We have several truck body suppliers asking for the same thing: an automatic machine that welds both end caps onto round aluminium fuel tanks. They do it by hand today and the leaks cost them. I expect we'd build about 20 a year, to order. The tanks are 696 mm across with a 2.5 mm wall, and 750 to 1,000 mm long overall. The caps are 88 mm deep with a 45 mm corner radius, and they arrive tacked on. With baffles inside, a tank can reach 100 kg. They can be 5 mm out of round, and the shell is polished, so we mustn't mark it.

Customers want a finished tank every 6 minutes with one operator, loading included. Their approved procedure is MIG with 1.0 or 1.2 mm aluminium wire at up to 250 A, at 0.6 to 1.2 m/min along the seam. The operator also wants to spin a tank round once in 10 seconds or less to look at the welds. If power or air fails, the tank must not drop.

The bay is 3.2 m long and 2.1 m deep, with 2.7 m of headroom, and their forklift takes 2.2 t. There is 400 V three-phase with 16 kW to spare, air at 6 bar, and argon. I'd like parts and labour to stay under €45,000 a machine, so think twice before buying clever electronics or paying for tooling. How you make it and who supplies it is up to you.

**Design reasoning**

**Six minutes means two arcs**

The seam is π × 0.696 = 2.19 m long. With 10° of overlap it is 2.25 m, which takes 3.75 min at 0.6 m/min. Two seams in turn take 7.5 min, so one torch fails before anyone loads a tank. Two torches weld both seams in one turn.

Either the torches orbit or the tank turns. Orbiting torches need rings larger than 696 mm, and wire, gas and current must wind around them. I turn the tank between a driven headstock and an idling tailstock, with the torches near the top.

**Holding the tank by its corner radius**

Each fixture disc carries a phenolic laminate ring with a 60° cone. The cap's radius seats in it, so the cone centres and squares the tank. A steeper cone could grip it. Four rim blocks per disc guide the cap in.

An 80 mm air cylinder gives 3.0 kN at 6 bar. I allow 0.9 kN for friction, leaving 2.1 kN. The blocks overlap the tank by 44 mm at each end, so loading needs about 90 mm of opening. The quill draws back 120 mm, with 30 mm of stroke in reserve.

The head cone must turn the tank. Contact shoes push back with 3 × 115 N, so at a friction of 0.2 it holds (2,100 − 345) / sin 30° × 0.2 × 0.342 m = 240 N m.

**Turning slowly and quickly**

For a 100 kg tank whose centre of mass lies 50 mm off, I need 49 N m. Reaching 8 rpm in half a second adds about 32 N m for 19 kg m² of tank and discs. A 750 W servo, a 125:1 planetary reducer and a 24:72 spur pair give 375:1 and 450 N m rated. The torque is ample; the ratio is there for the slow end, where 0.6 m/min is 0.27 rpm at the spindle and 103 rpm at the servo. The servo could overload the 230 N m reducer, so its amplifier is limited.

With the power off, gear friction alone would have to keep an unbalanced tank from rolling and catching a hand. The servo therefore has a 2.5 N m holding brake, which a spring shuts when power fails; the tank's 49 N m is only 0.13 N m there. An emergency stop can shut it on a turning servo and put up to 2.5 × 125 = 313 N m on the reducer, which must be rated for 460 N m in such a stop.

Reducer and servo lie under the spindle housing, 144 mm below the axis. In line behind it they would take 313 mm of a 540 mm headstock and cover the spindle's end, where the welding current leaves. The brake adds 40 mm to the servo. A 500 mm headstock would leave 4 mm behind it, and its shaft needs 37 mm to be drawn off; housing and headstock are 40 mm longer for this, and leave 44 mm. Two 30214 taper roller bearings carry the spindle.

**Getting 500 A off a turning tank**

A clamp on the shell would wind up its lead, and current through rolling bearings pits them. Three sprung copper shoes press on the head cap and take 167 A each, through braids rated at 200 A. The current passes the hub and spindle to a copper drum with four 160 A brushes. The laminate rings and the polymer-bushed follower wheels leave it no second path through the frame, as long as the tank stays clear of the steel rim blocks.

**Loading from the front**

Four acetal rollers at 45° carry the tank and let it roll endwise into and out of the rim blocks. An air cylinder lifts them 100 mm to bring the tank onto the spindle axis. Cradle and tank weigh about 1.5 kN; the cylinder gives 2.7 kN after friction.

The tank must rise about 185 mm over the front uprights, so torches standing above it would be in the way of the tank or its sling. They ride on a carriage that parks them behind the tank, about 12 mm clear of it, and has 400 mm of travel.

The power sources ride there too. Soft aluminium wire feeds badly through long liners, and sources on the floor would take room from the bay.

**One rail and one roller**

The carriage spans 1,786 mm between two portal arms. Two profile rails would have to be parallel across a welded frame. I put a size 25 rail on the right arm and a plain roller on the left, which costs less and tolerates error. A shim sets the roller's height. With all of an estimated 2.5 kN at mid-span, the 120 × 82 × 6.35 mm beam sags about 0.3 mm.

A 25 × 10 ball screw with a stepper gives 1.0 kN; accelerating 250 kg at 0.5 m/s² takes 125 N. The lift carries about 70 kg, or 0.7 kN, against 1.2 kN from a worm gearmotor and Tr20x4 screw. That thread's 4° lead angle locks itself, so there is no brake.

**Following an out-of-round shell**

Optical trackers on both heads would eat into the €45,000. Instead each torch hangs on a vertical rail and a small steel wheel rests on the shell. The lift goes 15 mm past first contact, so the torch can follow 15 mm down and over 100 mm up. Hand knobs set the torches along the tank.

**Changing tank length**

The tailstock slides on two milled ways, is set by a Tr24x5 screw and locked by gibs. Its 457 mm of travel covers tanks of about 680 to 1,125 mm. Below about 940 mm the cradle is bolted to a second place. Below about 810 mm the right saddle plate is turned end for end with its slide.

**Making 20 a year**

Patterns for a cast bed would never pay back at this volume. Bed, portal, headstock and pedestal are laser-cut S235 plate and stock tube, welded, then milled only at their seats. Those seats need stock to remove, and walls that stop short of the cutter. Shafts, quill and hubs are turned from C45. The gears are hobbed in 42CrMo4. Torch holders are milled aluminium, and seat rings are routed laminate. Guides, screws, cylinders, drives, sources and torches are bought.

**Cables, hoses and stops**

An energy chain takes power, signals and one gas hose to the carriage, and a second one runs down the left post. The two return leads hang in a loop behind the tank, and the other gas hose loops over the headstock. Switchgear has its own cabinet outside the right side frame.

Check valves in the cylinder ports trap the air if supply fails. The hand valve for the clamp gets air only with the cradle up and spindle and arcs off. There is an emergency stop on the console and another on the pedestal, near that valve. Arc screens, fume extraction and guards around the turning tank and the carriage aren't in the model yet and must be added before release.

**Assembly and service**

Weld, mill and paint the frames, then level the bed. Bolt in the spindle as a finished cartridge, then its drive. Set the tail box coaxial with the spindle and dowel it. Cradle, fixtures, carriage, lift, heads and wiring follow. The servo can be drawn off its reducer in place, and the brushes are behind the headstock door.

**Check against the brief**

- Tanks of 696 mm, 750 to 1,000 mm long: met, with the bolted changes above for short ones.
- 100 kg: met in lift and clamp. The cradle has 1.8 times the force needed, and the cones resist 1,755 / tan 30° = 3.0 kN sideways against 0.5 kN at each end.
- Six minutes: to be tested. I reckon 3.75 min of welding, about 0.6 min of machine moves and 1 min of handling.
- Weld speed, and a turn within 10 s: met, with 8 s at 8 rpm, half-second ramps included.
- 250 A at each arc: the ratings of sources, torches, braids and brushes reach it if the three shoes share evenly. Whether sources, torches and return leads hold 250 A for 3.75 minutes in every 6 is to be tested; their specifications must name that 63% duty, and feed rolls and liners for 1.0 and 1.2 mm wire.
- 5 mm out of round: the float's travel covers it. To be tested are the arc gap, because the wheel runs about 100 mm beside the seam, and the fit between the rim blocks, which stand 2 mm outside the cap's full radius. A tank that touches them at the tail end would send current through the idler bearings. A radius that varies by 5 mm can reach 5 / 2 = 2.5 mm beyond its mean, but such a cap also seats 2.5 / tan 30° = 4.3 mm further out. The blocks' inner faces end 7 mm short of their tips, so they reach 44 − 7 − 4.3 = 32.7 mm onto it, where its corner is still 45 − √(45² − 12.3²) = 1.7 mm inside its full radius. That leaves 2 + 1.7 − 2.5 = 1.2 mm, which a block pulled inward by its weld could use up, so each must be gauged and dressed after welding.
- No marks: to be tested. The steel wheel presses with an estimated 45 N and could polish a line, each cradle roller bears on the shell at a point, and the steel rim blocks can scrape the caps. Whichever marks must get a softer face. An emergency stop at 8 rpm shuts the servo's brake, and the cap can then slip about 10 mm in its cone.
- No drop without power or air: to be tested for leakage at the check valves. If trapped air creeps away, both cylinders need rod locks, which aren't modelled.
- Bay: met with doors shut, at 2.81 m long with the tailstock right out, about 1.9 m deep and 2.38 m high. Swung right round to the rear, the cabinet door reaches out of the bay. A stay must hold it at 90°, where the machine takes 3.08 m; none is drawn yet.
- 2.2 t: to be tested; I estimate 1.9 t. The bed ends 8 mm above the floor, so fork pockets must be added and the truck's rating checked at that reach.
- 16 kW: to be tested with both arcs at full current. At about 26.5 V they take 2 × 250 × 26.5 = 13.3 kW, or 15.6 kW from the mains at 85% efficiency, which leaves almost nothing for drives and controls. The total draw must be added up from data sheets; past 16 kW, I need more efficient sources.
- 20 a year: no dedicated tooling needed; the hours per machine are still to be worked out.
- €45,000: not costed; parts and labour must be priced first. Welded plate, mechanical followers and the single rail serve it.

Two more points stay open. Nothing tracks the seam sideways, so a badly tacked cap will show; customers have yet to say how far their seams wander. If that is more than the arc can bridge, the heads need seam trackers. The brake is on the servo and not on the spindle, so the spur pair's 0.24 mm of backlash becomes 0.8 mm at the seam if an unbalanced tank rolls through it. The reducer's play adds to this; if the weld shows it, the spindle needs a drag brake, which takes up both.

design.py (build123d, millimetres) builds the pieces and their assembly, and ends with product, the parts list, where each made piece names the folder of its shop programs. Its other words: bodies: what moves as one, the first standing still; joins: how the copies of a body hold; joints: a tree, each at 0 in the pose drawn; stops: copies that meet at the end of a range; loops: pins that close a linkage; couples: gears, screws, belts and cables; springs: their two ends; cables: drawn only; order: each copy with the way it comes from, and how far; show: about six seconds of the product at work; carries: the load of its use; yearly: how many are made in a year; spec: the ratings, loads, sizes and flows of such a product; drives: what moves each axis; tools: tool points with their payload; tolerances: datums, sizes and fits that matter, by piece. Part 1 of 7:

FILE: design.py
"""Twin-torch girth seam welder for round aluminium fuel tanks."""
import math
from collections import defaultdict, namedtuple
from functools import cache

from build123d import *

X, Y, Z = Vector(1, 0, 0), Vector(0, 1, 0), Vector(0, 0, 1)
ORIGIN = (0, 0, 0)
SIDES = (-1, 1)


def grid(xs, ys, zs):
    """Every point with one of these x, y and z; each is a number or several."""
    xs, ys, zs = (v if isinstance(v, (list, tuple)) else [v] for v in (xs, ys, zs))
    return [(x, y, z) for x in xs for y in ys for z in zs]


def span(size, middle=0):
    return (middle - size / 2, middle + size / 2)


def row(first, pitch, count):
    return [first + pitch * k for k in range(count)]


def bolt_circle(d, count, z, first=0):
    turns = [math.radians(first + 360 * k / count) for k in range(count)]
    return [(d / 2 * math.cos(a), d / 2 * math.sin(a), z) for a in turns]


# ---------------------------------------------------------------- standards
PITCH = {3: 0.5, 4: 0.7, 5: 0.8, 6: 1, 8: 1.25, 10: 1.5, 12: 1.75, 16: 2, 20: 2.5}  # ISO 261
CLEAR = {3: 3.4, 4: 4.5, 5: 5.5, 6: 6.6, 8: 9, 10: 11, 12: 13.5, 16: 17.5}  # ISO 273 medium
COUNTERBORE = {5: 9.5, 6: 11, 8: 15, 10: 18}
CAP_HEAD = {3: (5.5, 2.5), 4: (7, 3), 5: (8.5, 4), 6: (10, 5), 8: (13, 6), 10: (16, 8), 12: (18, 10), 16: (24, 14)}  # ISO 4762: head, key
HEX_HEAD = {12: (18, 7.5), 16: (24, 10)}  # ISO 4017: across flats, height
LOCKING_NUT = {5: (8, 4.7, 6.2), 6: (10, 5.2, 7), 10: (16, 8.4, 11.4)}  # ISO 7040: across flats, hexagon, height
SUNK_HEAD = 2.24  # ISO 10642: head over thread diameter
SLIP = 0.04  # comes off a shaft or spigot that slides into its bore
SPIGOT_PLAY = 0.2  # comes off a large spigot whose bore is milled
SEAT_FIT = 0.02  # a ground seat: over size in a bearing, under size in a hub
CUT_PLAY = 0.3  # of a laser-cut hole on what goes through it
SET_PLAY = 1.5  # of a hole by which a piece is lined up before its screws are tightened
FACED = 1  # comes off a plate where it is milled after welding
TOOLING_D = 6.6  # holes by which a large plate is screwed to the machine's table

Key = namedtuple("Key", "width height length shaft_depth hub_depth")  # DIN 6885 A
SPINDLE_KEY = Key(18, 11, 36, 7, 4.4)
SMALL_KEY = Key(10, 8, 32, 5, 3.3)
LIFT_KEY = Key(5, 5, 25, 3, 2.3)
Taper = namedtuple("Taper", "bore outside width cone cup roller rollers angle lean apex reach")  # ISO 355
HEAD_BEARING = Taper(70, 125, 26.25, 24, 21, 12.9, 20, 15.996, 14.144, -179.922, 199.5)  # 30214
TAIL_BEARING = Taper(40, 68, 19, 19, 14.5, 6.6, 22, 13.856, 12.358, -114.304, 126.157)  # 32008
Rail = namedtuple("Rail", "width height waist screw sink top gap wide body flange long steel along across thread deep")  # ISO 12090
RAIL_25 = Rail(23, 22, 16.6, 6, 9, 36, 5.5, 70, 47, 14, 84, 58, 45, 57, 8, 14)
RAIL_20 = Rail(20, 17.5, 14.6, 5, 8.5, 30, 4.6, 44, 44, 8, 77.5, 50.5, 36, 32, 5, 6)
RAIL_PITCH = 60
Ram = namedtuple("Ram", "bore stroke square body cap pattern screw collar rod shoulder thread nose")  # SC series, with tie rods
TAIL_RAM = Ram(80, 150, 94, 257, 33, 70, 10, 21, 25, 35, 20, 40)
CRADLE_RAM = TAIL_RAM._replace(stroke=100, body=207)  # 2010 N at 4 bar, for 1520 N of cradle and work
RAM_COLLAR_D, RAM_THREAD_DEPTH, REED_REACH = 47, 16, 11
PORT_D, PORT_PITCH, PORT_INSET = 16.66, 1.337, 20  # G3/8
ELBOW_MOUTH, ELBOW_PILOTS, ELBOW_GAUGE = (27, 0, 17), grid(-16, 0, (17, 27)), (0, 13, 17)  # hose, two pilot lines, pressure switch

# ---------------------------------------------------------------- bed
BED_X0, BED_X1 = -205, 2385
BED_HALF, BED_REAR = 340, 1340
BED_BOTTOM, BED_TOP = 8, 250
BED_T = 9.53
BED_INSIDE = BED_X1 - BED_X0 - 2 * BED_T
BED_MID = (BED_X0 + BED_X1) / 2
WELL_HALF = BED_HALF - BED_T
WAY_W, WAY_T = 112, 25.4  # top and inner edge are milled after welding
WAY_Y = WELL_HALF - WAY_W / 2
WAY_EDGE = WELL_HALF - WAY_W
TONGUE_H, TONGUE_W = 6.35, 2 * WAY_EDGE - 0.1  # keys headstock and tailstock between the ways
DECK_Z, DECK_T = BED_TOP - WAY_T, 15.88
WING_W = 520
WING_INSIDE = WING_W - 2 * BED_T
WING_X = (BED_X0 + WING_W / 2, BED_X1 - WING_W / 2)
WING_RIB_Y = 760
SOLE_W, SOLE_T, SOLE_Z = 101.6, 15.875, 30
SOLE_Y = WELL_HALF - SOLE_W / 2
WING_SOLE_Y = BED_REAR - BED_T - SOLE_W / 2
FOOT_D, FOOT_NUT_H, FOOT_X = 16, 8, (-90, 1560, 2270)  # each in an open bay of the well
FOOT_WINDOW = (240, 100)  # a spanner reaches the rear feet through it
RIB_X = row(250, 530, 4)
RIB_DIP_Z, RIB_DIP_HALF = 170, 262
RIB_HOLE_D, RIB_HOLE_Y, RIB_HOLE_Z = 70, 110, 108
RIB_HORN_W = 90
POWER_HOLE, AIR_HOLE = (2140, 700), (2240, 620)  # from the control cabinet through the right deck and the rear wall

# ---------------------------------------------------------------- headstock
AXIS_Z = 880
HEAD_X0, HEAD_X1 = -40, 500
HEAD_HALF, HEAD_H, HEAD_CHAMFER = 325, 850, 155
HOOD_T, HOOD_R = 6.35, 8
BULKHEAD_T = 19.05
HEAD_INSIDE = (HEAD_X0 + HOOD_T, HEAD_X1 - BULKHEAD_T)
HEAD_BASE_T, HEAD_BASE_OPENING = 19.05, (116, 320)
FLOOR_X, FLOOR_PLATE = 310, (164, 350)  # closes the headstock against the well
FLOOR_SCREWS, FLOOR_HOLE = grid(span(144), span(300), 0), (0, RIB_HOLE_Y, HOOD_T)
HEAD_BOLT_X = row(70, 175, 3)
HEAD_TOOLING, BULKHEAD_TOOLING = grid((40, 440), span(360), 0), grid(0, span(440), (120, 630))
EDGE_SCREW_AT = (-BULKHEAD_T / 2, -HEAD_HALF, 378)
EARTH_AT = grid(HEAD_X0 + 50, (0, -80), HEAD_BASE_T)
DOOR_W, DOOR_H, DOOR_T = 388, 466, 3.04
DOOR_Y, DOOR_Z, DOOR_LAP, DOOR_GAP = 14, 772, 10, 0.3
HINGE_D, HINGE_L, HINGE_PIN, HINGE_INSET = 12, 60, 7, 73
DOOR_STUD_INSET, DOOR_LIFT = 64, 2  # a stud under the opening's top edge keeps the shut door on its pins
LOCK_INSET, LOCK_D, LOCK_FLATS = 30, 19, 16
LOCK_GRIP = 10  # 0.6 more than door and wall, for their paint and tolerance
CONDUIT_D, MAINS_D, GROMMET_D = 54, 20, 70
GLAND_D, GLAND_L, GLAND_FLATS, GLAND_NUT_H = 63, 36, 68, 7  # M63x1.5, EN 62444
ENTRIES = MAINS_ENTRY, CHAIN_ENTRY, PORTAL_ENTRY, RETURN_ENTRY = grid(58, HEAD_HALF, (420, 320)) + grid((315, 415), HEAD_HALF, 800)
GAS_INLET_AT = (62, HEAD_HALF, 560)
UNIT_SCREWS, UNIT_FOOT_T = grid(span(64), 0, 0), 5

CONSOLE_W, CONSOLE_L, CONSOLE_H = 425, 338, 100
CONSOLE_X, CONSOLE_Y = 245, -245
CONSOLE_T, CONSOLE_RIM_T, CONSOLE_R = 1.9, 4.76, 2
CONSOLE_SCREWS = grid(span(300), span(100), 0)
CONSOLE_HOLE_D = GROMMET_D + 10
STRIP_L, STRIP_W, STRIP_H, STRIP_Y = 250, 30, 20, 90  # the console's terminals
STRIP_SCREWS = grid(span(STRIP_L - 14), STRIP_Y, 0)
LEGEND_W, LEGEND_L, LEGEND_T = 390, 306, 2.28
LEGEND_SCREWS = grid(span(LEGEND_W - 18), span(LEGEND_L - 18), 0)
BUTTON_X = row(-148, 58, 6)
BUTTON_Y = (46, -27, -86)
BUTTON_HOLE = 22.5  # IEC 60947-5-1
BUTTONS = (["Red lamp", "Green lamp", "Selector switch", "Yellow button", "Yellow button", "Green button"],
           ["Yellow button"] + ["Green button"] * 4 + ["Start mushroom"],
           ["Yellow button"] + ["Red button"] * 4 + ["Emergency stop"])

# The spindle's sizes run along its axis from its seat on the bulkhead
SPINDLE_X = HEAD_X1 - FACED
HOUSING_D, HOUSING_L, HOUSING_BORE, HOUSING_TUBE = 160, 365, 112, 101.6  # long enough for the servo to draw off its reducer
HOUSING_FLANGE_D, HOUSING_FLANGE_T, HOUSING_PCD = 214, 14, 188
BEARING_INSET = 10
FRONT_SEAT = HOUSING_FLANGE_T - BEARING_INSET
REAR_SEAT, SEAT_L = BEARING_INSET - HOUSING_L, 30
CAP_T, CAP_SPIGOT, CAP_PILOT_D, CAP_PILOT, CAP_PCD = 10, 4, 120, 3, 143
HEAD_SEAL = (80, 100, 10)  # DIN 3760
DRIVE_PLATE_T = 19.05
DRIVE_FACE = -HOUSING_L - CAP_T
MODULE, GEAR_TEETH, PINION_TEETH, GEAR_W, BACKLASH = 3, 72, 24, 40, 0.12
GEAR_CENTRES = MODULE * (GEAR_TEETH + PINION_TEETH) / 2
GEAR_FACE = DRIVE_FACE - 25
GEAR_BACK = GEAR_FACE - GEAR_W
GEAR_KEY_Z = GEAR_BACK + 22
SPINDLE_THREAD, SPINDLE_END = (65, 2), GEAR_BACK - 16  # for a KM13 nut
DRUM_D, DRUM_L, DRUM_PILOT_D, DRUM_PILOT = 100, 46, 40, 5
DRUM_WASHER = (13, 37, 3)  # ISO 7093
YOKE_T, YOKE_D, YOKE_POST_PITCH, YOKE_POST_L = 12.7, 210, 260, 63
YOKE_WASHER = (8.4, 24, 2)  # ISO 7093
BRUSH_W, BRUSH_ANGLES = 40, row(45, 90, 4)
BRUSH_SCREWS = grid(80, span(BRUSH_W + 21), 0)
HOME_R = 90
REDUCER_D, REDUCER_L, REDUCER_PILOT, REDUCER_PCD, REDUCER_SHAFT = 115, 135, 80, 100, 32
SERVO_SQUARE, SERVO_L, SERVO_PILOT, SERVO_PCD, SERVO_SHAFT = 80, 178, 70, 90, 19  # 40 of its length is the brake
HUB_SCREW = (13.5, 4, 15)

# ---------------------------------------------------------------- fixtures and tank
DISC_D, DISC_T = 730, 15.88
DISC_X = (563, 1628)  # the discs' backs
HUB_D, HUB_T, HUB_BOSS, HUB_PILOT_D, HUB_PILOT, HUB_PCD = 200, 20, 12, 100, 12, 160
HUB_BACK = HUB_T + HUB_BOSS
NOSE_L = HUB_BACK + HUB_PILOT - 1
HEAD_NOSE_D, TAIL_NOSE_D, WASHER_T = 60, 32, 9
NOSE_ROOT = DISC_X[0] - SPINDLE_X - HUB_BACK
RIM_BLOCK_W, RIM_BLOCK_T, RIM_BLOCK_L, RIM_BLOCK_R, RIM_BLOCK_LEAD = 31.75, 19.05, 71, 350, 20
RIM_BLOCK_ANGLES = row(0, 90, 4)
SEAT_RING_D, SEAT_RING_BORE, SEAT_RING_T, SEAT_RING_Z = 698, 668, 38.1, DISC_T - FACED
SEAT_GROOVE = (SEAT_RING_BORE - 0.6, SEAT_RING_D + 0.2)  # milled after welding, in one set-up with the disc's bore
SEAT_SCREWS = bolt_circle((SEAT_RING_D + SEAT_RING_BORE) / 2, 8, 0, 22.5)
DISC_TOOLING = bolt_circle(250, 6, 0)
SEAT_CONE = 30  # half its angle: steep enough to square the tank, too open to grip it
FIXTURE_TURN = (-5, 22)
TANK_R, TANK_WALL, TANK_KNUCKLE, TANK_CAP_L = 348, 2.5, 45, 88
SEAM_X = (678, 1513)
TANK_PORTS = ((913, 7, 50, 116), (1210, 44, 90, 112))  # x, degrees up from the front, hole, rim
TANK_LONG_SEAM = -37
TANK_END = SEAM_X[0] - TANK_CAP_L - DISC_X[0]  # from the disc's back
SEAT_DEPTH = TANK_END + TANK_KNUCKLE - SEAT_RING_Z - SEAT_RING_T
SEAT_MOUTH = 2 * (TANK_R - TANK_KNUCKLE + TANK_KNUCKLE / math.cos(math.radians(SEAT_CONE)) - SEAT_DEPTH * math.tan(math.radians(SEAT_CONE)))

# Three sprung shoes in the head disc take the welding current off the cap, and push the freed tank out of the rim blocks
CONTACT_R, CONTACT_ANGLES, CONTACT_STROKE, CONTACT_SPARE = 170, row(30, 120, 3), 46, 2
CONTACT_D, CONTACT_T, CONTACT_RECESS, BRAID_LUG_T, BRAID_LUG_L = 50, 6, 1, 3, 45
CONTACT_Z = TANK_END - CONTACT_T - BRAID_LUG_T
PLUNGER_D, PLUNGER_COLLAR, PLUNGER_BORE = 32, (38, 3), (22, 50)
PLUNGER_BACK = -CONTACT_STROKE - PLUNGER_COLLAR[1]
CUP_D, CUP_FLANGE, CUP_FLOOR = 46, (68, 6), PLUNGER_BACK - CONTACT_SPARE
CUP_SCREWS = bolt_circle(57, 3, 0)
SPRING_WIRE, SPRING_D, SPRING_COILS, SPRING_FREE = 2, 21, 17, 135  # 115 N on the clamped tank, 50 N right out
SPRING_FITTED = PLUNGER_BORE[1] + CONTACT_SPARE
CURRENT_POST_D, CURRENT_POST_TURN = 22, 60
CURRENT_POSTS = bolt_circle(HUB_PCD, len(CONTACT_ANGLES), 0, CONTACT_ANGLES[0] + CURRENT_POST_TURN)

# ---------------------------------------------------------------- tailstock, from the pedestal's left face
TAIL_X = 1855
TAIL_BASE_X, TAIL_BASE_HALF, TAIL_PLATE_T = (-17, 428), 322, 19.05
TAIL_FACED_T = TAIL_PLATE_T - FACED
TAIL_TOOLING = grid((30, 300), span(280), 0)
PEDESTAL_T, PEDESTAL_H = 7.94, 512
PEDESTAL_L, PEDESTAL_HALF = (420, 272), (265, 150)  # at the foot, at the top
PEDESTAL_WINDOW = (420, 74)
PEDESTAL_Z = BED_TOP + TAIL_PLATE_T
SIDE_LEAN = math.atan2(PEDESTAL_HALF[0] - PEDESTAL_HALF[1], PEDESTAL_H)
END_LEAN = math.atan2(PEDESTAL_L[0] - PEDESTAL_L[1], PEDESTAL_H)
GIB_W, GIB_T, GIB_L, GIB_LIP, GIB_GAP = 69.85, 38.1, 380, 22, 0.5
GIB_BOLT_X, GIB_BOLT_Y = (45, 345), 190
BOX_L, BOX_HALF, BOX_H, BOX_CHAMFER = 293, 100, 143, 35
BOX_T, BOX_R, BOX_FLANGE_T = 4.76, 5, 15.88 - FACED
GREASE_X = 90  # the quill's nipple, behind a lid at the rear
BOX_WINDOW, BOX_WINDOW_AT, BOX_LID = (84, 54), (GREASE_X, BOX_HALF, 62), (120, 70)
BOX_LID_SCREWS = grid(span(104), 0, 0)
BOX_FLANGE_Z = PEDESTAL_Z + PEDESTAL_H + TAIL_FACED_T
BOX_Z = BOX_FLANGE_Z + BOX_FLANGE_T
BOX_BOLTS = grid(row(32, 108, 3), span(252), 0)
BOX_DOWEL, BOX_DOWELS = (8, 30), grid((14, 266), 126, 0)
BOX_TOOLING = grid((50, 230), span(120), 0)
QUILL_D, QUILL_L, QUILL_NOSE, QUILL_PLAY = 90, 380, 22, 0.14  # the pressed bushes close by up to 0.07 and the chrome takes 0.02
QUILL_KEYWAY = (12, 5, 6, 182)  # width, depth, from, to
QUILL_CAP_T, QUILL_CAP_PCD = 10, 79
IDLER_SHIM = (55, 67.8, 1)  # DIN 988, picked at assembly for 0.03 of end play
IDLER_SEATS = (26, 144)  # the backs of the two cups, from the hub
TAIL_SEAL = (40, 62, 7)  # DIN 3760
BARREL_D, BARREL_L, BARREL_FLANGE_D, BARREL_FLANGE_T, BARREL_PCD = 114, 210, 150, 30, 132
GREASE_AT = (BARREL_D / 2 - 1, 0, GREASE_X)
QUILL_BUSH_D, QUILL_BUSH_FIT, QUILL_BUSH_L, WIPER_L = 100, 0.08, 50, 7  # H7/s6
QUILL_BUSH_Z = (WIPER_L - BARREL_FLANGE_T, BARREL_L - QUILL_BUSH_L)
QUILL_KEY_T = 9.53
QUILL_KEY_SCREWS = grid(span(30), 62, 0)
QUILL_RESERVE = 30  # stroke left when the tank is clamped; with no tank the piston runs on past its reed switch
ADAPTER_D, ADAPTER_L, ADAPTER_PCD, ADAPTER_PILOT, ADAPTER_SINK = 126, 28, 112, 3, 11
SPACER_L, SPACER_BORE, SPACER_PILOT_D = 56, 92, 98  # the quill draws back into it
# The piston rod holds the quill's end plate between a washer and a collar, with 1 mm of float all round
QUILL_PLATE_T, QUILL_PLATE_BORE, QUILL_PLATE_SCREWS, QUILL_POCKET = 10, 30, bolt_circle(68, 4, 0, 45), (48, 30)
ROD_WASHER_D, ROD_WASHER_T, ROD_FLOAT, ROD_END_PLAY, ROD_NUT = 44, 5, 1, 0.2, (30, 14)
VALVE_AT = (135, 440)  # on the pedestal's front
VALVE_SCREWS = bolt_circle(69, 2, 0, 45)
STOP_BOX_AT, STOP_BOX_L, STOP_BOX_H = (-50, 400), 68, 52  # on the pedestal's back, in reach of the hand valve
TAIL_SCREW_Z, TAIL_SCREW_D, TAIL_LEAD, TAIL_JOURNAL, TAIL_SCREW_END = 215, 24, 5, 18, BED_X1 + 40  # Tr24x5
TAIL_NUT_X, TAIL_HOLE_D = 365, 40
TAIL_BUSH_D, TAIL_BUSH_L, TAIL_BUSH_FLANGE, TAIL_BUSH_PCD = 32, 20, (62, 8), 48
NUT_BLOCK_W, NUT_BLOCK_L, NUT_D, NUT_PCD, NUT_FLANGE, NUT_SETBACK = 76.2, 40, 40, 51, (62, 48, 10), 2  # DIN 69051 flange nut
NUT_BLOCK_SCREWS = grid(span(58), 0, span(20))
NUT_SCREWS = bolt_circle(NUT_PCD, 4, 0, 45)
TAIL_THREAD_X = (RIB_X[-1] + TAIL_BUSH_L, BED_X1 - TAIL_BUSH_L)
TAIL_TRAVEL = (TAIL_THREAD_X[0] - TAIL_X - TAIL_NUT_X + NUT_BLOCK_L / 2 - NUT_SETBACK, TAIL_THREAD_X[1] - TAIL_X - TAIL_NUT_X - NUT_BLOCK_L / 2 - NUT_FLANGE[2])

# ---------------------------------------------------------------- cradle
CRADLE_X, CRADLE_W, CRADLE_T = 1112, 596, 12.7
CRADLE_BASE_L, CRADLE_FRAME_L, CRADLE_FRAME_Z = 516, 716, 390
CRADLE_BOLT_X, CRADLE_BOLT_Y = row(-272, 272, 3), 238
CRADLE_PLACES = (CRADLE_X, CRADLE_X - 187)  # the second is for short tanks
CRADLE_WINDOW, CRADLE_WINDOW_Y = (416, 216), 158
POSTS = grid(span(494), span(322), 0)
POST_D, POST_L, POST_PLAY = 30, 310, 0.1
POST_BUSH_D, POST_BUSH_L, POST_BUSH_FLANGE, POST_BUSH_PCD = 42, 60, (76, 10), 59
POST_BUSH_SCREWS = bolt_circle(POST_BUSH_PCD, 3, POST_BUSH_FLANGE[1], 90)
COLLAR_D, COLLAR_L, COLLAR_FLOOR = 44, 30, 8
UPRIGHT_T, UPRIGHT_PITCH, UPRIGHT_Y = 25.4, 544, 346
UPRIGHT_L, UPRIGHT_H, UPRIGHT_TIP = 156, 196, 30
UPRIGHT_HEEL, UPRIGHT_KNEE = (112, 84), (56, 122)
UPRIGHT_SCREW_Y = row(22, 42, 3)
TIP_W, TIP_H = 31.75, 18
ROLLER_D, ROLLER_L, ROLLER_PIN_D, ROLLER_SLOPE, ROLLER_STAND = 40, 92, 12, 45, 36
BRACKET_T, BRACKET_W, BRACKET_L, BRACKET_R, BRACKET_DROP = 3.42, 28, 100, 3.5, 30
BRACKET_SCREWS = grid(span(50), -BRACKET_DROP, 0)
ROLLER_REACH = TANK_R + ROLLER_D / 2
ROLLER_Y = ROLLER_REACH * math.sin(math.radians(ROLLER_SLOPE))
ROLLER_Z = AXIS_Z - CRADLE_RAM.stroke - ROLLER_REACH * math.cos(math.radians(ROLLER_SLOPE))

# ---------------------------------------------------------------- portal
TUBE_W, TUBE_H, TUBE_WALL, TUBE_R = 120.65, 82.55, 6.35, 8
COLUMN_X = (212, 1998)
COLUMN_Y = (342, 1314)
POST_Y = (COLUMN_Y[0] + TUBE_H / 2, COLUMN_Y[1] - TUBE_H / 2)
COLUMN_MID = sum(COLUMN_Y) / 2
BAY_L = COLUMN_Y[1] - COLUMN_Y[0] - 2 * TUBE_H
ARM_TOP, ARM_NOSE, END_CAP_T = 1432, -85, 3.04
ARM_UNDER = ARM_TOP - TUBE_H
COLUMN_FOOT_W, COLUMN_FOOT_T, COLUMN_FOOT_Y = 184.15, 25.4, (341, 1334)
COLUMN_Z = DECK_Z + COLUMN_FOOT_T
COLUMN_BOLTS = grid(span(156), row(400, 450, 3), 0)
MID_RAIL_Z = 890
INFILL_T, AIR_PANEL_T = 3.04, 4.76
INFILL_Z = ((COLUMN_Z + TUBE_H, MID_RAIL_Z - TUBE_H / 2), (MID_RAIL_Z + TUBE_H / 2, ARM_UNDER))
GUSSET_L, GUSSET_H, GUSSET_T = COLUMN_Y[0] - ARM_NOSE - END_CAP_T, 186, 4.76
GUSSET_W = TUBE_W - 2 * TUBE_R
CROSS_BEAM_L = COLUMN_X[1] - COLUMN_X[0] - TUBE_W
CORNER_GUSSET = 70
DUCT_W, DUCT_H, DUCT_L, DUCT_SCREW_X = 40, 25, 1500, row(-700, 700, 3)
RATING_PLATE, RATING_T, RATING_AT = (142, 96), 0.91, (837, 1143)
RATING_SCREWS = grid(span(RATING_PLATE[0] - 14), span(RATING_PLATE[1] - 14), 0)
VENT_D = 6.6

# ---------------------------------------------------------------- carriage
CARRIAGE_TRAVEL = 400
CARRIAGE_RAIL_L, CARRIAGE_RAIL_Y = 1380, 615
# Rail pad and roller track are welded on the arms, and milled in one plane once the portal is welded
PAD_W, PAD_BAR_T, PAD_T, PAD_X = 57.15, 7.938, 6, -20
PAD_TOP = ARM_TOP + PAD_T
TRACK_Y = (370, 890)
CARRIAGE_BLOCK_Y = (700, 965)
BUFFER_D, BUFFER_H, BUFFER_X, BUFFER_Z = 20, 20, 22, 15
BUFFER_Y = (CARRIAGE_BLOCK_Y[0] - CARRIAGE_TRAVEL - RAIL_25.long / 2 - BUFFER_H, CARRIAGE_BLOCK_Y[1] + RAIL_25.long / 2 + BUFFER_H)
STOP_W, STOP_H, STOP_L = 19.05, 25.4, 60
STOP_SCREWS = grid(0, (-22, -48), STOP_H)
SHOE_X, SHOE_Y, SHOE_T = (-56, 152), (430, 1130), 15.88 - FACED  # x from the rail
SHOE_Z = PAD_TOP + RAIL_25.top
BEAM_X, BEAM_FRONT = (150, 2190), 790
BEAM_Y = BEAM_FRONT + TUBE_H / 2
BEAM_UNDER = SHOE_Z + SHOE_T
BEAM_TOP = BEAM_UNDER + TUBE_W
BEAM_Z = BEAM_UNDER + TUBE_W / 2
BEAM_EARTH_X = 300
FORK_W, FORK_H, FORK_L, FORK_FLANGE, FORK_OUTSIDE, FORK_GAP = 114.3, 44.45, 66, 8, 76, 44
FORK_SHIM_T = 1.52  # picked at assembly, so that the roller bears without twisting the blocks
FORK_SCREWS = grid(span(96), span(42), 0)
TRACK_ROLLER_D = 40
TRACK_AXLE_DROP = BEAM_UNDER - FORK_SHIM_T - PAD_TOP - TRACK_ROLLER_D / 2
SHELF_W, SHELF_H, SHELF_T, SHELF_Z, SHELF_END = 101.6, 76.2, 9.525, 1410, 1310
SHELF_X = COLUMN_X[1] + TUBE_W / 2
SHELF_SCREW_Y, SHELF_SCREW_Z = row(20, 200, 7), 1378
SHELF_RIB_Y, SHELF_RIB_T = row(-60, 620, 3), 6.35
GUARD_T, GUARD_H, GUARD_END = 3.42, 63, 1150
BALL_SCREW_D, BALL_LEAD, BALL_JOURNAL, SUPPORT_H = 25, 10, 20, 34  # a BF20 support in front, a BK20 at the rear
BALL_SCREW_X, BALL_SCREW_Z = SHELF_X + SHELF_W / 2, SHELF_Z + SUPPORT_H
SUPPORT_Y, SUPPORT_L, SUPPORT_PITCH, SUPPORT_SEAT = (-35, 1200), (26, 35), 70, 16
SUPPORT_SCREWS = [grid(span(SUPPORT_PITCH), SUPPORT_SEAT, z) for z in (0, span(19))]
BALL_NUT_Y, COUPLING_Y, COUPLING_L = 1060, 1255, 50
MOTOR_PLATE_T, STEPPER_SQUARE, STEPPER_L, STEPPER_PILOT, STEPPER_SHAFT = 12.7, 86, 100, 73, 14  # NEMA 34
MOTOR_PLATE_W, GUARD_SCREW_PITCH = SHELF_W - 2, 46
STEPPER_SCREWS = grid(span(69.6), span(69.6), 0)
SENSOR_D, SENSOR_L, SENSOR_GAP, SENSOR_NUT = 12, 45, 1, (17, 4)  # flush M12x1 inductive switch, IEC 60947-5-2, set at half its range
SWITCH_LEAD = 5  # a limit switch trips so far ahead of its stop
CARRIAGE_SENSOR_Y = (BALL_NUT_Y - CARRIAGE_TRAVEL - NUT_BLOCK_L / 2 + SWITCH_LEAD, BALL_NUT_Y + NUT_BLOCK_L / 2 - SWITCH_LEAD)

TRAY_W, TRAY_LIP, TRAY_FLANGE, TRAY_T, TRAY_R = 96, 19, 44, 2.28, 2.5
TRAY_Y, TRAY_Z = (525, 1325), 1388
TRAY_SCREW_Y, TRAY_SCREW_Z = row(555, 360, 3), 1416
LINK_PITCH, LINK_W, LINK_H, LINK_PLATE, LINK_BAR, LINK_PIN = 60, 70, 35, 4, 3, 10
LINK_SCREW_X, LINK_BEND = 14, 50
CHAIN_X, CHAIN_START, CHAIN_LYING, CHAIN_STILL = 98, 560, 12, 9
CHAIN_BEND, CHAIN_RISING = (40, 85, 130), 5  # headings of the links in the bend; links in the upper run
CHAIN_PLATE_X, CHAIN_PLATE_Y, CHAIN_PLATE_T = (62, 230), (805, 935), 3.04
CHAIN_PLATE_SCREWS = grid((170, 210), BEAM_Y, 0)
DROP_TOP, DROP_LINKS = 1270, 13
DROP_GUARD_L, DROP_GUARD_SCREWS = 58, grid(0, 24, (14, 44))

STAND_X, STAND_W, STAND_L, STAND_TOP = (634, 1430), 278, 505, 1983
ANGLE_W, ANGLE_T = 38.1, 4.76
STAND_LEG_L = STAND_TOP - ANGLE_W - BEAM_TOP
SOURCE_W, SOURCE_L, SOURCE_H, SOURCE_KNEE, SOURCE_SETBACK = 252, 530, 345, 187, 68
SOURCE_FACE_W, SOURCE_FACE_T = 220, 16
SOURCE_SCREW_X, SOURCE_SCREW_Y = span(228), span(340, STAND_L / 2)
SOURCE_PORTS, SOURCE_PORT_L = grid(row(90, -45, 4), SOURCE_L, 70), 14  # mains, work return, trigger, gas
WORK_PLUG, REMOTE_PLUG, PLUG_PIN_L = (30, 60, 13), (20, 45, 12), 12  # body, length, pin
WORK_PLUG_LEAD = 2
SOURCE_PANEL, SOURCE_KNOB_AT, SOURCE_FACE_SCREWS = (176, 112), (32, -18, 2), grid(span(198), (-62, 72), 0)
LATCH, LATCH_AT = (42, 32), (4 - SOURCE_W / 2, 84, 181)
EURO_AT, EURO_L, EURO_THREAD, DIX_AT = (-62, 0, 70), 100, 33, (-58, 0, 141)  # Euro torch connector, M33x2

# ---------------------------------------------------------------- lift
LIFT_X, LIFT_W, LIFT_Z = 1041, 280, (1408, 1846)
LIFT_H, LIFT_MID = LIFT_Z[1] - LIFT_Z[0], sum(LIFT_Z) / 2
LIFT_POST_W, LIFT_POST_L, LIFT_POST_H, LIFT_POST_PITCH, LIFT_BOLT_PITCH = 31.75, 63.5, 100, 116, 64
LIFT_BACK_T, LIFT_SIDE_T, LIFT_LID_T, LIFT_FLOOR_T, RISER = 12.7, 6.35, 15.88, 12.7, 31.75
RISER_H = 31  # both rail seats are milled in one plane after welding
LIFT_BACK = BEAM_FRONT - LIFT_POST_L
LIFT_DEPTH = LIFT_BACK_T + RISER_H + RAIL_20.top - 2
LIFT_INSIDE = LIFT_W - 2 * LIFT_SIDE_T
LIFT_RAIL_PITCH, LIFT_RAIL_L = 196, 420
LIFT_RAIL_Y, LIFT_RAIL_Z = LIFT_BACK - LIFT_BACK_T - RISER_H, LIFT_MID + LIFT_FLOOR_T / 2
LIFT_BLOCK_Z = (1631, 1805)
LIFT_RANGE = (LIFT_Z[0] + LIFT_FLOOR_T + RAIL_20.long / 2 - LIFT_BLOCK_Z[0], LIFT_Z[1] - RAIL_20.long / 2 - LIFT_BLOCK_Z[1])
LIFT_PLATE_T = 15.88
LIFT_PLATE_BACK = LIFT_RAIL_Y - RAIL_20.top
LIFT_SCREW_D, LIFT_LEAD, LIFT_NUT_Z, LIFT_NUT_REACH = 20, 4, 1796, 30  # Tr20x4
LIFT_SCREW_Y = LIFT_PLATE_BACK + LIFT_NUT_REACH
LID_SCREWS = grid(span(LIFT_RAIL_PITCH), -LIFT_BACK_T - RISER_H / 2, 0) + grid(span(144), -LIFT_BACK_T / 2, 0)
NECK_D, NECK_L, NECK_PCD, NECK_PILOT = 54, 41, 43, 3  # the lower bearing stands proud, and centres the neck in the lid
NECK_BEARING = (15, 32, 9)  # 6002
NECK_SEATS = (NECK_BEARING[2] - NECK_PILOT, NECK_L - NECK_BEARING[2])
NECK_NUT = (24, 8.6)  # GUK M15x1, self-locking: the lift hangs on it
WORM_FLANGE_D, WORM_FLANGE_LIP, WORM_Z = 90, 2, 54
WORM_SPIGOT, WORM_SCREWS = (55, 2), bolt_circle(65, 4, 0, 45)  # the output face of a size 030 gearbox, M6
WORM_BOX_X, WORM_BOX_Y, WORM_BOX_H, WORM_OFFSET, WORM_BORE = (-56, 44), (-42, 42), 66, -30, 14
LIFT_MOTOR_D, LIFT_MOTOR_L = 62, 135
LIFT_SENSOR_Y = -LIFT_BACK_T - RISER_H - 16
LIFT_SENSOR_Z = [z + end + s * (RAIL_20.steel / 2 - SWITCH_LEAD) for z, end, s in zip(LIFT_BLOCK_Z, LIFT_RANGE, SIDES)]
LID_PLUG_AT = (-118, -24, 0)
BAR_X, BAR_Z, BAR_H, BAR_T = (332, 1804), 1718, 95.25, 22.225
SEAT_H, SEAT_T = 114.3, 28.575
BAR_FRONT = LIFT_PLATE_BACK - LIFT_PLATE_T - SEAT_T
BAR_SCREWS = grid(span(120), span(56), 0)
BAR_STOP_X = (BAR_X[0] + 14, BAR_X[1] - 14)

# ---------------------------------------------------------------- heads: x along the bar, y up, z toward the operator
SADDLE_X, SLIDE_SET = (703, 1440), (32, 50)
SADDLE_W, SADDLE_T, SADDLE_BACK_T, SADDLE_GAP = 127, 12.7, 34.925, 0.5
SADDLE_SCREWS = grid(span(72), span(111), 0)
LEVER_AT, LEVER_STUD = (0, -BAR_H / 2, -11), 20
STANDOFF_W, STANDOFF_H, STANDOFF_T = 76, 76.2, 57.15
STANDOFF_SCREWS = grid((-6, 22), span(40), 0)
SLIDE_X, SLIDE_H, SLIDE_T, SLIDE_WALL, SLIDE_FLOOR = (-38, 166), 76.2, 50.8, 15, 11
SLIDE_AXIS, ROD_D, ROD_PLAY, ROD_PITCH, SLIDE_BUSH_D, SLIDE_BUSH_L = 30, 12, 0.02, 48, 16, 20
SIDE_SCREW_D, SIDE_LEAD, SIDE_JOURNAL = 10, 2, 8  # Tr10x2
THRUST_WASHER = (6.4, 12, 1.6)  # ISO 7089
ROD_SCREW_X = (SLIDE_X[0] + SLIDE_WALL / 2, SLIDE_X[1] - SLIDE_WALL / 2)
SLIDER_W, SLIDER_H, SLIDER_T, SLIDER_GAP = 64, 69.85, 41.275, 1
SLIDER_SCREWS = grid(span(44), span(24), 0)
SPINE_W, SPINE_T = 26, 9.53
FLOAT_RAIL_L, FLOAT_RAIL_Y = 200, 3
FLOAT_STOP_D, FLOAT_STOP_H = 20, 26
FLOAT_STOP_Y = span(FLOAT_RAIL_L + FLOAT_STOP_D + 1, FLOAT_RAIL_Y)
FLOAT_TRAVEL = FLOAT_RAIL_L + 1 - RAIL_20.long
FLOAT_W, FLOAT_T, FLOAT_Y = 50.8, 9.525, (-138, 34)  # y from the block's middle
CROSS_ARM_X, CROSS_ARM_H, CROSS_ARM_T, CROSS_ARM_Y = (-33, 62), 63.5, 31.75, -106  # x inboard
CROSS_ARM_SCREWS = grid(span(24), -14, 0)
CLAMP_Y, CLAMP_W, CLAMP_H, CLAMP_REACH, CLAMP_CAP_T, CLAMP_GAP, CLAMP_SCREW_PITCH = 16, 44.45, 22.225, 22, 14, 0.5, 30
TORCH_BARREL, TORCH_NECK, TORCH_NOZZLE = (32, 155), (16, 145), (21, 100)
TORCH_LEAN, TORCH_SET = 9, (56, 0)
TORCH_TRAVEL = TORCH_NECK[1] - CLAMP_H
TRIM_X, TRIM_W, TRIM_T, TRIM_L, TRIM_AXIS, TRIM_ROOF, TRIM_TOP = 44, 34.925, 44.45, 145, 27, 12, 41
TRIM_SCREW_PITCH, TRIM_TRAVEL, TRIM_PIN_D, TRIM_PIN_DROP = 36, 12, 8, 117
TRIM_SLOT, TRIM_THREAD = TRIM_PIN_D + 0.1, 10
ARM_D, ARM_DROP, ARM_SHANK, ARM_TAPER, ARM_FLAT, WHEEL_DROP = 20, 35, 124, 100, 28, 250
WHEEL_D, WHEEL_W, WHEEL_PIN = 30, 9.6, (8, 12)
WHEEL_BORE, WHEEL_BUSH_L, WHEEL_BUSH_FLANGE = 10, 4.5, (15, 1)  # polymer bushes keep the welding current out of the head

# ---------------------------------------------------------------- control cabinet, outside the right side frame: x to the rear, y up, z outward
CABINET_W, CABINET_H, CABINET_DEEP, CABINET_T, CABINET_R = 600, 800, 250, 2.28, 2.5
CABINET_Y, CABINET_Z = COLUMN_Y[1] - CABINET_W / 2, 900
CABINET_BODY, CABINET_DOOR = CABINET_DEEP - HOOD_T, (560, 760)
CABINET_POST_SCREWS, CABINET_RAIL_SCREW = grid(POST_Y[1] - CABINET_Y, span(600), 0), (-250, MID_RAIL_Z - CABINET_Z, 0)
CABINET_GLANDS, TRUNK_AT = [(-150, -CABINET_H / 2, 182), (-244, -CABINET_H / 2, 90)], (CABINET_W / 2, 125, 120)  # power, signals; to the trunking
ISOLATOR_AT, ISOLATOR_NECK_D = (-CABINET_W / 2, 100, 160), 31
FILTER_AT, FILTER_CUT = [(CABINET_W / 2, -280, 150), (-CABINET_W / 2, 300, 150)], 125  # fan, outlet
PANEL_W, PANEL_H, PANEL_T, PANEL_BOSS_D, PANEL_BOSS_L = 520, 720, 4.76, 18, 15
PANEL_SCREWS, PANEL_EARTHS = grid(span(PANEL_W - 24), span(PANEL_H - 24), 0), grid((-60, 190), -345, 0)
DIN_Y, DIN_L = (12, -212), 400  # IEC 60715, 35 x 7.5
DIN_SCREWS = grid(span(DIN_L - 16), DIN_Y, 0)
LANE_X, LANE_Y = 225, (125, -100, -315)  # the wires run in tied looms between the rows
SWITCHGEAR = {"PLC": (0, [-96], 182, 90, 86), "Safety relay": (0, [22], 45, 96, 110), "Lift contactor": (0, [70], 45, 58, 58),  # rail, x of each copy, wide, high, deep
              "Lift breaker": (0, [103], 18, 84, 76), "Power supply": (0, [155], 60, 124, 117),
              "Terminal row": (1, [-149], 76, 56, 52), "Contactor": (1, [-87, -40], 45, 78, 88), "Source breaker": (1, [12, 67], 54, 84, 76),
              "Drive breaker": (1, [104], 18, 84, 76), "Control breaker": (1, [123], 18, 84, 76), "Mains filter": (1, [160], 42, 84, 70)}
DRIVER_Y, DRIVER_H, DRIVER_DEEP, DRIVER_PLUG = 265, 140, (130, 97, 80), 10
DRIVER_X = {"Servo amplifier": 170, "Stepper driver": 85, "Lift driver": 10}
DRIVER_FEET = grid(-12, span(DRIVER_H + 12), 0)
DRIVER_SCREWS = [(x + dx, DRIVER_Y + dy, 0) for x in DRIVER_X.values() for dx, dy, _ in DRIVER_FEET]
BOARD_W, BOARD_L, BOARD_T, BOARD_X, BOARD_STANDOFF = 90, 70, 1.6, -120, 10
BOARD_OUTLET_X, BOARD_TERMINAL_Y = span(44), BOARD_L / 2 - 6
BOARD_SCREWS = grid(span(BOARD_W - 10), span(BOARD_L - 10), 0)

# The air units, on the infill in front of the cabinet: y and z of each
AIR_UNITS = {"Filter regulator": (510, 1260), "Dump valve": (640, 1260)}
AIR_VALVES = {"Air manifold": (610, 1130), "Clamp valve": (505, 1050), "Solenoid valve": (620, 1000)}
AIR_LINE, DUMP_OUTLET = (40, 15, 32), (0, -40, 32)
MANIFOLD_PORTS, SOLENOID_PORTS = grid(-4, row(32, -18, 3), 22), grid(-17.5, row(-22, 22, 3), 14)
SOLENOID_SCREWS, SOLENOID_COIL = grid(13, span(22), 0), (0, 54, 50)


# ================================================================ features, used inside a BuildPart
def facing(point, way, across=None):
    """A place whose z points along way."""
    return Plane(origin=point, z_dir=way, x_dir=across or (Y if abs(way.X) > 0.9 else X)).location


def lifted(points, z):
    return [(x, y, z) for x, y, _ in points]


def moved(place, points):
    return [tuple((place * Pos(p)).position) for p in points]


def block(xs, ys, zs, mode=Mode.ADD):
    with Locations((min(xs), min(ys), min(zs))):
        Box(*(abs(b - a) for a, b in (xs, ys, zs)), align=Align.MIN, mode=mode)


def boss(points, way, d, length, mode=Mode.ADD):
    with Locations(*[facing(p, way) for p in points]):
        Cylinder(d / 2, length, align=(Align.CENTER, Align.CENTER, Align.MIN), mode=mode)


def hexagon(z, across_flats, height, mode=Mode.ADD):
    with BuildSketch(Plane.XY.offset(z)) as outline:
        RegularPolygon(across_flats / 2, 6, major_radius=False)
    extrude(outline.sketch, amount=height, mode=mode)


def drill(points, face, d, depth):
    """Holes into the face that looks along face."""
    boss(points, -face, d, depth, Mode.SUBTRACT)


def tap(points, face, d, depth, pitch=None):
    """Blind threads, with the core hole three pitches deeper."""
    pitch = pitch or PITCH[d]
    drill(points, face, d, depth)
    drill(points, face, round(d - pitch + 0.01, 1), depth + 3 * pitch)


def counterbore(points, face, d, depth, sink=None):
    drill(points, face, CLEAR[d], depth)
    drill(points, face, COUNTERBORE[d], sink or d + 1)


def countersink(points, face, d, depth, recess=0):
    mouth = SUNK_HEAD * d / 2 + recess
    drill(points, face, CLEAR[d], depth)
    with Locations(*[facing(p, -face) for p in points]):
        Cone(mouth, d / 2, mouth - d / 2, align=(Align.CENTER, Align.CENTER, Align.MIN), mode=Mode.SUBTRACT)


def stepped(start, steps, edge, outward):
    """(radius, z) along diameters that end at the given z, with their sharp corners chamfered."""
    points = []
    for k, (d, end) in enumerate(steps):
        for z, beside, way in ((start, k - 1, 1), (end, k + 1, -1)):
            sharp = d and edge and (not 0 <= beside < len(steps) or outward * (d - steps[beside][0]) > 3 * edge)
            points += [(d / 2 - outward * edge, z), (d / 2, z + way * edge)][::way] if sharp else [(d / 2, z)]
        start = end
    return points


def spin(points):
    with BuildSketch(Plane.XZ) as half:
        with BuildLine():
            Polyline(*points, close=True)
        make_face()
    revolve(half.sketch, Axis.Z)


def turn(start, outside, inside=None, edge=0.5):
    """A turned body along z; outside and inside list (diameter, z where it ends)."""
    spin(stepped(start, outside, edge, 1) + stepped(start, inside or [(0, outside[-1][1])], edge, -1)[::-1])


def prism(plane, corners, amount, mode=Mode.ADD, both=False):
    with BuildSketch(plane) as outline:
        with BuildLine():
            Polyline(*corners, close=True)
        make_face()
    extrude(outline.sketch, amount=amount, dir=plane.z_dir, mode=mode, both=both)


def tube(plane, wide, high, length):
    with BuildSketch(plane) as section:
        RectangleRounded(wide, high, TUBE_R)
        RectangleRounded(wide - 2 * TUBE_WALL, high - 2 * TUBE_WALL, TUBE_R - TUBE_WALL, mode=Mode.SUBTRACT)
    extrude(section.sketch, amount=length)


def keyseat(key, shaft_d, z):
    with BuildSketch(Plane.YZ.offset(shaft_d / 2 - key.shaft_depth)) as seat:
        with Locations((0, z)):
            SlotOverall(key.length, key.width, rotation=90)
    extrude(seat.sketch, amount=key.height, mode=Mode.SUBTRACT)


def keyway(key, bore, zs):
    block((0, bore / 2 + key.hub_depth), span(key.width), zs, Mode.SUBTRACT)


def gable(half, high, corner, radius, inset=0, foot=0):
    """The outline, across y, of a housing whose upper edges are cut at 45 degrees."""
    half, high, corner = half - inset, high - inset, corner - inset * (2 - math.sqrt(2))
    with BuildSketch(Plane.YZ) as outline:
        Polygon((-half, foot), (half, foot), (half, high - corner), (half - corner, high), (corner - half, high), (-half, high - corner), align=None)
        fillet(outline.vertices().filter_by(lambda v: v.Y > foot + 1), radius - inset)
    return outline.sketch


def rail_holes(length):
    count = int((length - 16) // RAIL_PITCH) + 1
    return row(-RAIL_PITCH * (count - 1) / 2, RAIL_PITCH, count)


def plain(xs, ys, zs):
    with BuildPart() as piece:
        block(xs, ys, zs)
    return piece.part


def sleeve(bore, outside, length, edge=0.5):
    with BuildPart() as piece:
        turn(0, [(outside, length)], [(bore, length)], edge)
    return piece.part


def chain_headings(rolled=0):
    """The heading of each link of the energy chain, once so many more links have left the tray."""
    whole, part = divmod(rolled, 1)
    climb, rising = (BEAM_TOP + CHAIN_PLATE_T - TRAY_Z - TRAY_T) / LINK_PITCH, 180
    for _ in range(20):
        poses = [[0] * (CHAIN_LYING - n) + list(CHAIN_BEND) + [rising] * (CHAIN_RISING + n) for n in (int(whole), int(whole) + 1)]
        headings = [a + part * (b - a) for a, b in zip(*poses)]
        rising += math.degrees(sum(math.sin(math.radians(a)) for a in headings) - climb) / (CHAIN_RISING + rolled)
    return headings + [180, 180]


def chain_links():
    """The place of each link, from the tray up to the carriage."""
    y, z = CHAIN_START, TRAY_Z + TRAY_T + LINK_H / 2
    places = []
    for heading in chain_headings():
        places.append(Pos(CHAIN_X, y, z) * Rot(heading, 0, 0))
        y, z = y + LINK_PITCH * math.cos(math.radians(heading)), z + LINK_PITCH * math.sin(math.radians(heading))
    return places


# Frames that more than one piece is drilled to
END_STOPS = [Pos(BUFFER_X, y) * Rot(0, 0, 90 + 90 * s) for y, s in zip(BUFFER_Y, SIDES)]
SLOPE = facing((CONSOLE_X, CONSOLE_Y, HEAD_H + HEAD_HALF - HEAD_CHAMFER + CONSOLE_Y), (Z - Y).normalized())
CABINET = facing((SHELF_X, CABINET_Y, CABINET_Z), X)
ISOLATOR_SEAT = facing(ISOLATOR_AT, -X, Z)
FILTER_SEATS = [facing(p, X * s, Z * -s) for p, s in zip(FILTER_AT, (1, -1))]
AIR_SEATS = {name: facing((COLUMN_X[1] + GUSSET_W / 2, y, z), X, Y if name in AIR_UNITS else Z) for name, (y, z) in {**AIR_UNITS, **AIR_VALVES}.items()}
CONTACTS = [Rot(0, 0, angle) * Pos(CONTACT_R, 0) for angle in CONTACT_ANGLES]
DROP_GUARD = Pos(-TUBE_W / 2, TUBE_R - TUBE_H / 2, ARM_UNDER - COLUMN_Z) * Rot(0, 180, 0)
ROLLER_SEAT = Pos(0, UPRIGHT_Y - ROLLER_Y, ROLLER_Z - CRADLE_FRAME_Z - CRADLE_T) * Rot(-ROLLER_SLOPE, 0, 0)
SOURCE_SLOPE = facing((0, SOURCE_SETBACK / 2 - 3, (SOURCE_KNEE + SOURCE_H) / 2), Vector(0, SOURCE_KNEE - SOURCE_H, SOURCE_SETBACK).normalized())
SOURCE_SOCKETS = moved(Pos(0, SOURCE_PORT_L), SOURCE_PORTS[1:3])


# ================================================================ bed
def make_bed_wall():
    return plain(span(BED_INSIDE), span(BED_T), (BED_BOTTOM, BED_TOP))


def make_rear_bed_wall():
    with BuildPart() as wall:
        add(make_bed_wall())
        drill([(x - BED_MID, BED_T / 2, RIB_HOLE_Z) for x, _ in (POWER_HOLE, AIR_HOLE)], Y, RIB_HOLE_D, BED_T)
    return wall.part


def make_left_bed_end():
    with BuildPart() as wall:
        prism(Plane.YZ, [(-BED_HALF, BED_BOTTOM), (BED_REAR, BED_BOTTOM), (BED_REAR, DECK_Z), (BED_HALF, DECK_Z), (BED_HALF, BED_TOP), (-BED_HALF, BED_TOP)], BED_T)
    return wall.part

def tail_bush_holes():
    face = facing((BED_T, 0, TAIL_SCREW_Z), X)
    drill([face.position], X, TAIL_BUSH_D + CUT_PLAY, BED_T)
    drill(moved(face, bolt_circle(TAIL_BUSH_PCD, 4, 0, 45)), X, 6, BED_T)


def make_right_bed_end():
    with BuildPart() as wall:
        add(make_left_bed_end())
        for side in SIDES:  # the tailstock's tongue passes here
            block((0, BED_T), (side * RIB_HORN_W / 2, side * (WAY_EDGE + 1)), (BED_TOP - TONGUE_H - 2, BED_TOP), Mode.SUBTRACT)
        tail_bush_holes()
    return wall.part


def way_bar(side):
    with BuildPart() as way:
        block(span(BED_INSIDE), span(WAY_W), span(WAY_T))
        drill(grid([x - BED_MID for x in HEAD_BOLT_X], 0, WAY_T / 2), Z, 16, WAY_T)
        drill(grid([at + x - BED_MID for at in CRADLE_PLACES for x in CRADLE_BOLT_X], side * (CRADLE_BOLT_Y - WAY_Y), WAY_T / 2), Z, 10, WAY_T)
    return way.part


def make_way():
    return way_bar(-1)


def make_rear_way():
    return way_bar(1)


def sole(length, feet):
    with BuildPart() as bar:
        block(span(length), span(SOLE_W), (0, SOLE_T))
        drill(grid(feet, 0, SOLE_T), Z, FOOT_D, SOLE_T)
    return bar.part


def make_sole_bar():
    return sole(BED_INSIDE, [x - BED_MID for x in FOOT_X])


def make_wing_sole():
    return sole(WING_INSIDE, 0)


def make_bed_rib():
    with BuildPart() as rib:
        block((0, BED_T), span(2 * WELL_HALF), (SOLE_Z + SOLE_T, DECK_Z))
        block((0, BED_T), span(2 * RIB_DIP_HALF), (RIB_DIP_Z, DECK_Z), Mode.SUBTRACT)  # lets the tailstock's gibs and nut pass
        drill(grid(BED_T, span(2 * RIB_HOLE_Y), RIB_HOLE_Z), X, RIB_HOLE_D, BED_T)
    return rib.part


def make_bearing_rib():
    with BuildPart() as rib:
        add(make_bed_rib())
        block((0, BED_T), span(RIB_HORN_W), (RIB_DIP_Z, BED_TOP - 4))
        tail_bush_holes()
    return rib.part


def make_wing_wall():
    return plain(span(BED_T), (0, BED_REAR - BED_HALF), (BED_BOTTOM, DECK_Z))


def make_wing_back():
    with BuildPart() as wall:
        block(span(WING_INSIDE), (-BED_T, 0), (BED_BOTTOM, DECK_Z))
        with BuildSketch(Plane.XZ):
            RectangleRounded(FOOT_WINDOW[0], 2 * FOOT_WINDOW[1], 20)
        extrude(amount=BED_T, mode=Mode.SUBTRACT)
    return wall.part


def make_wing_rib():
    return plain(span(WING_INSIDE), span(BED_T), (SOLE_Z, DECK_Z - DECK_T))


def deck(side):
    with BuildPart() as plate:
        block(span(WING_INSIDE), (0, BED_REAR - BED_T - BED_HALF), (-DECK_T, 0))
        drill(moved(Pos(COLUMN_X[side] - WING_X[side], -BED_HALF), COLUMN_BOLTS), Z, 12, DECK_T)
    return plate.part


def make_left_deck():
    return deck(0)


def make_right_deck():
    with BuildPart() as plate:
        add(deck(1))
        drill([(x - WING_X[1], y - BED_HALF, 0) for x, y in (POWER_HOLE, AIR_HOLE)], Z, RIB_HOLE_D, DECK_T)
    return plate.part


# ================================================================ headstock
def make_head_base():
    """Its two soles and its tongue are milled after welding; the walls end short of them."""
    thick = HEAD_BASE_T + TONGUE_H
    with BuildPart() as plate:
        block(HEAD_INSIDE, span(2 * (HEAD_HALF - HOOD_T)), (0, HEAD_BASE_T))
        block(HEAD_INSIDE, span(TONGUE_W), (-TONGUE_H, 0))
        with BuildSketch(Plane.XY.offset(-TONGUE_H)):
            with Locations((FLOOR_X, 0)):
                RectangleRounded(*HEAD_BASE_OPENING, 30)
        extrude(amount=thick, mode=Mode.SUBTRACT)
        drill(grid(HEAD_BOLT_X, span(2 * WAY_Y), HEAD_BASE_T), Z, CLEAR[16], HEAD_BASE_T)
        drill(lifted(HEAD_TOOLING, HEAD_BASE_T), Z, TOOLING_D, thick)
        tap(EARTH_AT + moved(Pos(FLOOR_X, 0, HEAD_BASE_T), FLOOR_SCREWS), Z, 6, 12)
    return plate.part


def head_outline(inset=0):
    return gable(HEAD_HALF, HEAD_H, HEAD_CHAMFER, HOOD_R + HOOD_T, inset, FACED)


def make_floor_plate():
    with BuildPart() as plate:
        with BuildSketch():
            RectangleRounded(*FLOOR_PLATE, 8)
        extrude(amount=HOOD_T)
        drill([FLOOR_HOLE], Z, GROMMET_D, HOOD_T)
        drill(FLOOR_SCREWS, -Z, 6 + SET_PLAY, HOOD_T)
    return plate.part


def make_bulkhead():
    with BuildPart() as wall:
        extrude(head_outline(), amount=-BULKHEAD_T)
        face = facing((0, 0, AXIS_Z - BED_TOP), X)
        drill([face.position], X, HOUSING_D, BULKHEAD_T)  # bored and spot-faced after welding, true to the base's soles and tongue
        drill([face.position], X, HOUSING_FLANGE_D + 4, FACED)
        drill(moved(face, bolt_circle(HOUSING_PCD, 6, 0, 30)), X, 12, BULKHEAD_T)
        drill(BULKHEAD_TOOLING, X, TOOLING_D, BULKHEAD_T)
        tap([EDGE_SCREW_AT], -Y, 6, 12)
    return wall.part


def make_door_wall():
    with BuildPart() as wall:
        extrude(head_outline(), amount=HOOD_T)
        with BuildSketch(Plane.YZ):
            with Locations((DOOR_Y, DOOR_Z - BED_TOP)):
                RectangleRounded(DOOR_W - 2 * DOOR_LAP, DOOR_H - 2 * DOOR_LAP, 10)
        extrude(amount=HOOD_T, mode=Mode.SUBTRACT)
    return wall.part


def hood_half(side):
    """Wall, slope and half of the roof in one plate with two bends."""
    length = HEAD_INSIDE[1] - HEAD_INSIDE[0]
    with BuildPart() as hood:
        extrude(head_outline(), amount=length)
        extrude(head_outline(HOOD_T), amount=length, mode=Mode.SUBTRACT)
        block((0, length), (0, -side * HEAD_HALF), (0, HEAD_H), Mode.SUBTRACT)
    return hood.part


def make_front_hood():
    slope, normal = Pos(-HEAD_INSIDE[0], 0, 0) * SLOPE, (Z - Y).normalized()
    with BuildPart() as hood:
        add(hood_half(-1))
        drill([slope.position], normal, GROMMET_D, HOOD_T)
        drill(moved(slope, CONSOLE_SCREWS), normal, 6, HOOD_T)
        drill(moved(slope, STRIP_SCREWS), normal, 5, HOOD_T)
    return hood.part


def make_rear_hood():
    own = Pos(-HEAD_INSIDE[0], 0, -BED_TOP)
    with BuildPart() as hood:
        add(hood_half(1))
        drill(moved(own, ENTRIES), Y, GLAND_D + 2 * CUT_PLAY, HOOD_T)
        drill(moved(own * Pos(GAS_INLET_AT), UNIT_SCREWS), Y, 5, HOOD_T)
    return hood.part


def door_leaf(wide, high):
    with BuildPart() as door:
        with BuildSketch(Plane.YZ):
            RectangleRounded(wide, high, 3)
        extrude(amount=DOOR_T)
        with BuildSketch(Plane.YZ):
            with Locations((wide / 2 - LOCK_INSET, 0)):
                Circle((LOCK_D + 0.2) / 2)
                Rectangle(2 * LOCK_D, LOCK_FLATS + 0.2, mode=Mode.INTERSECT)
        extrude(amount=DOOR_T, mode=Mode.SUBTRACT)
    return door.part


def make_door():
    return door_leaf(DOOR_W, DOOR_H)
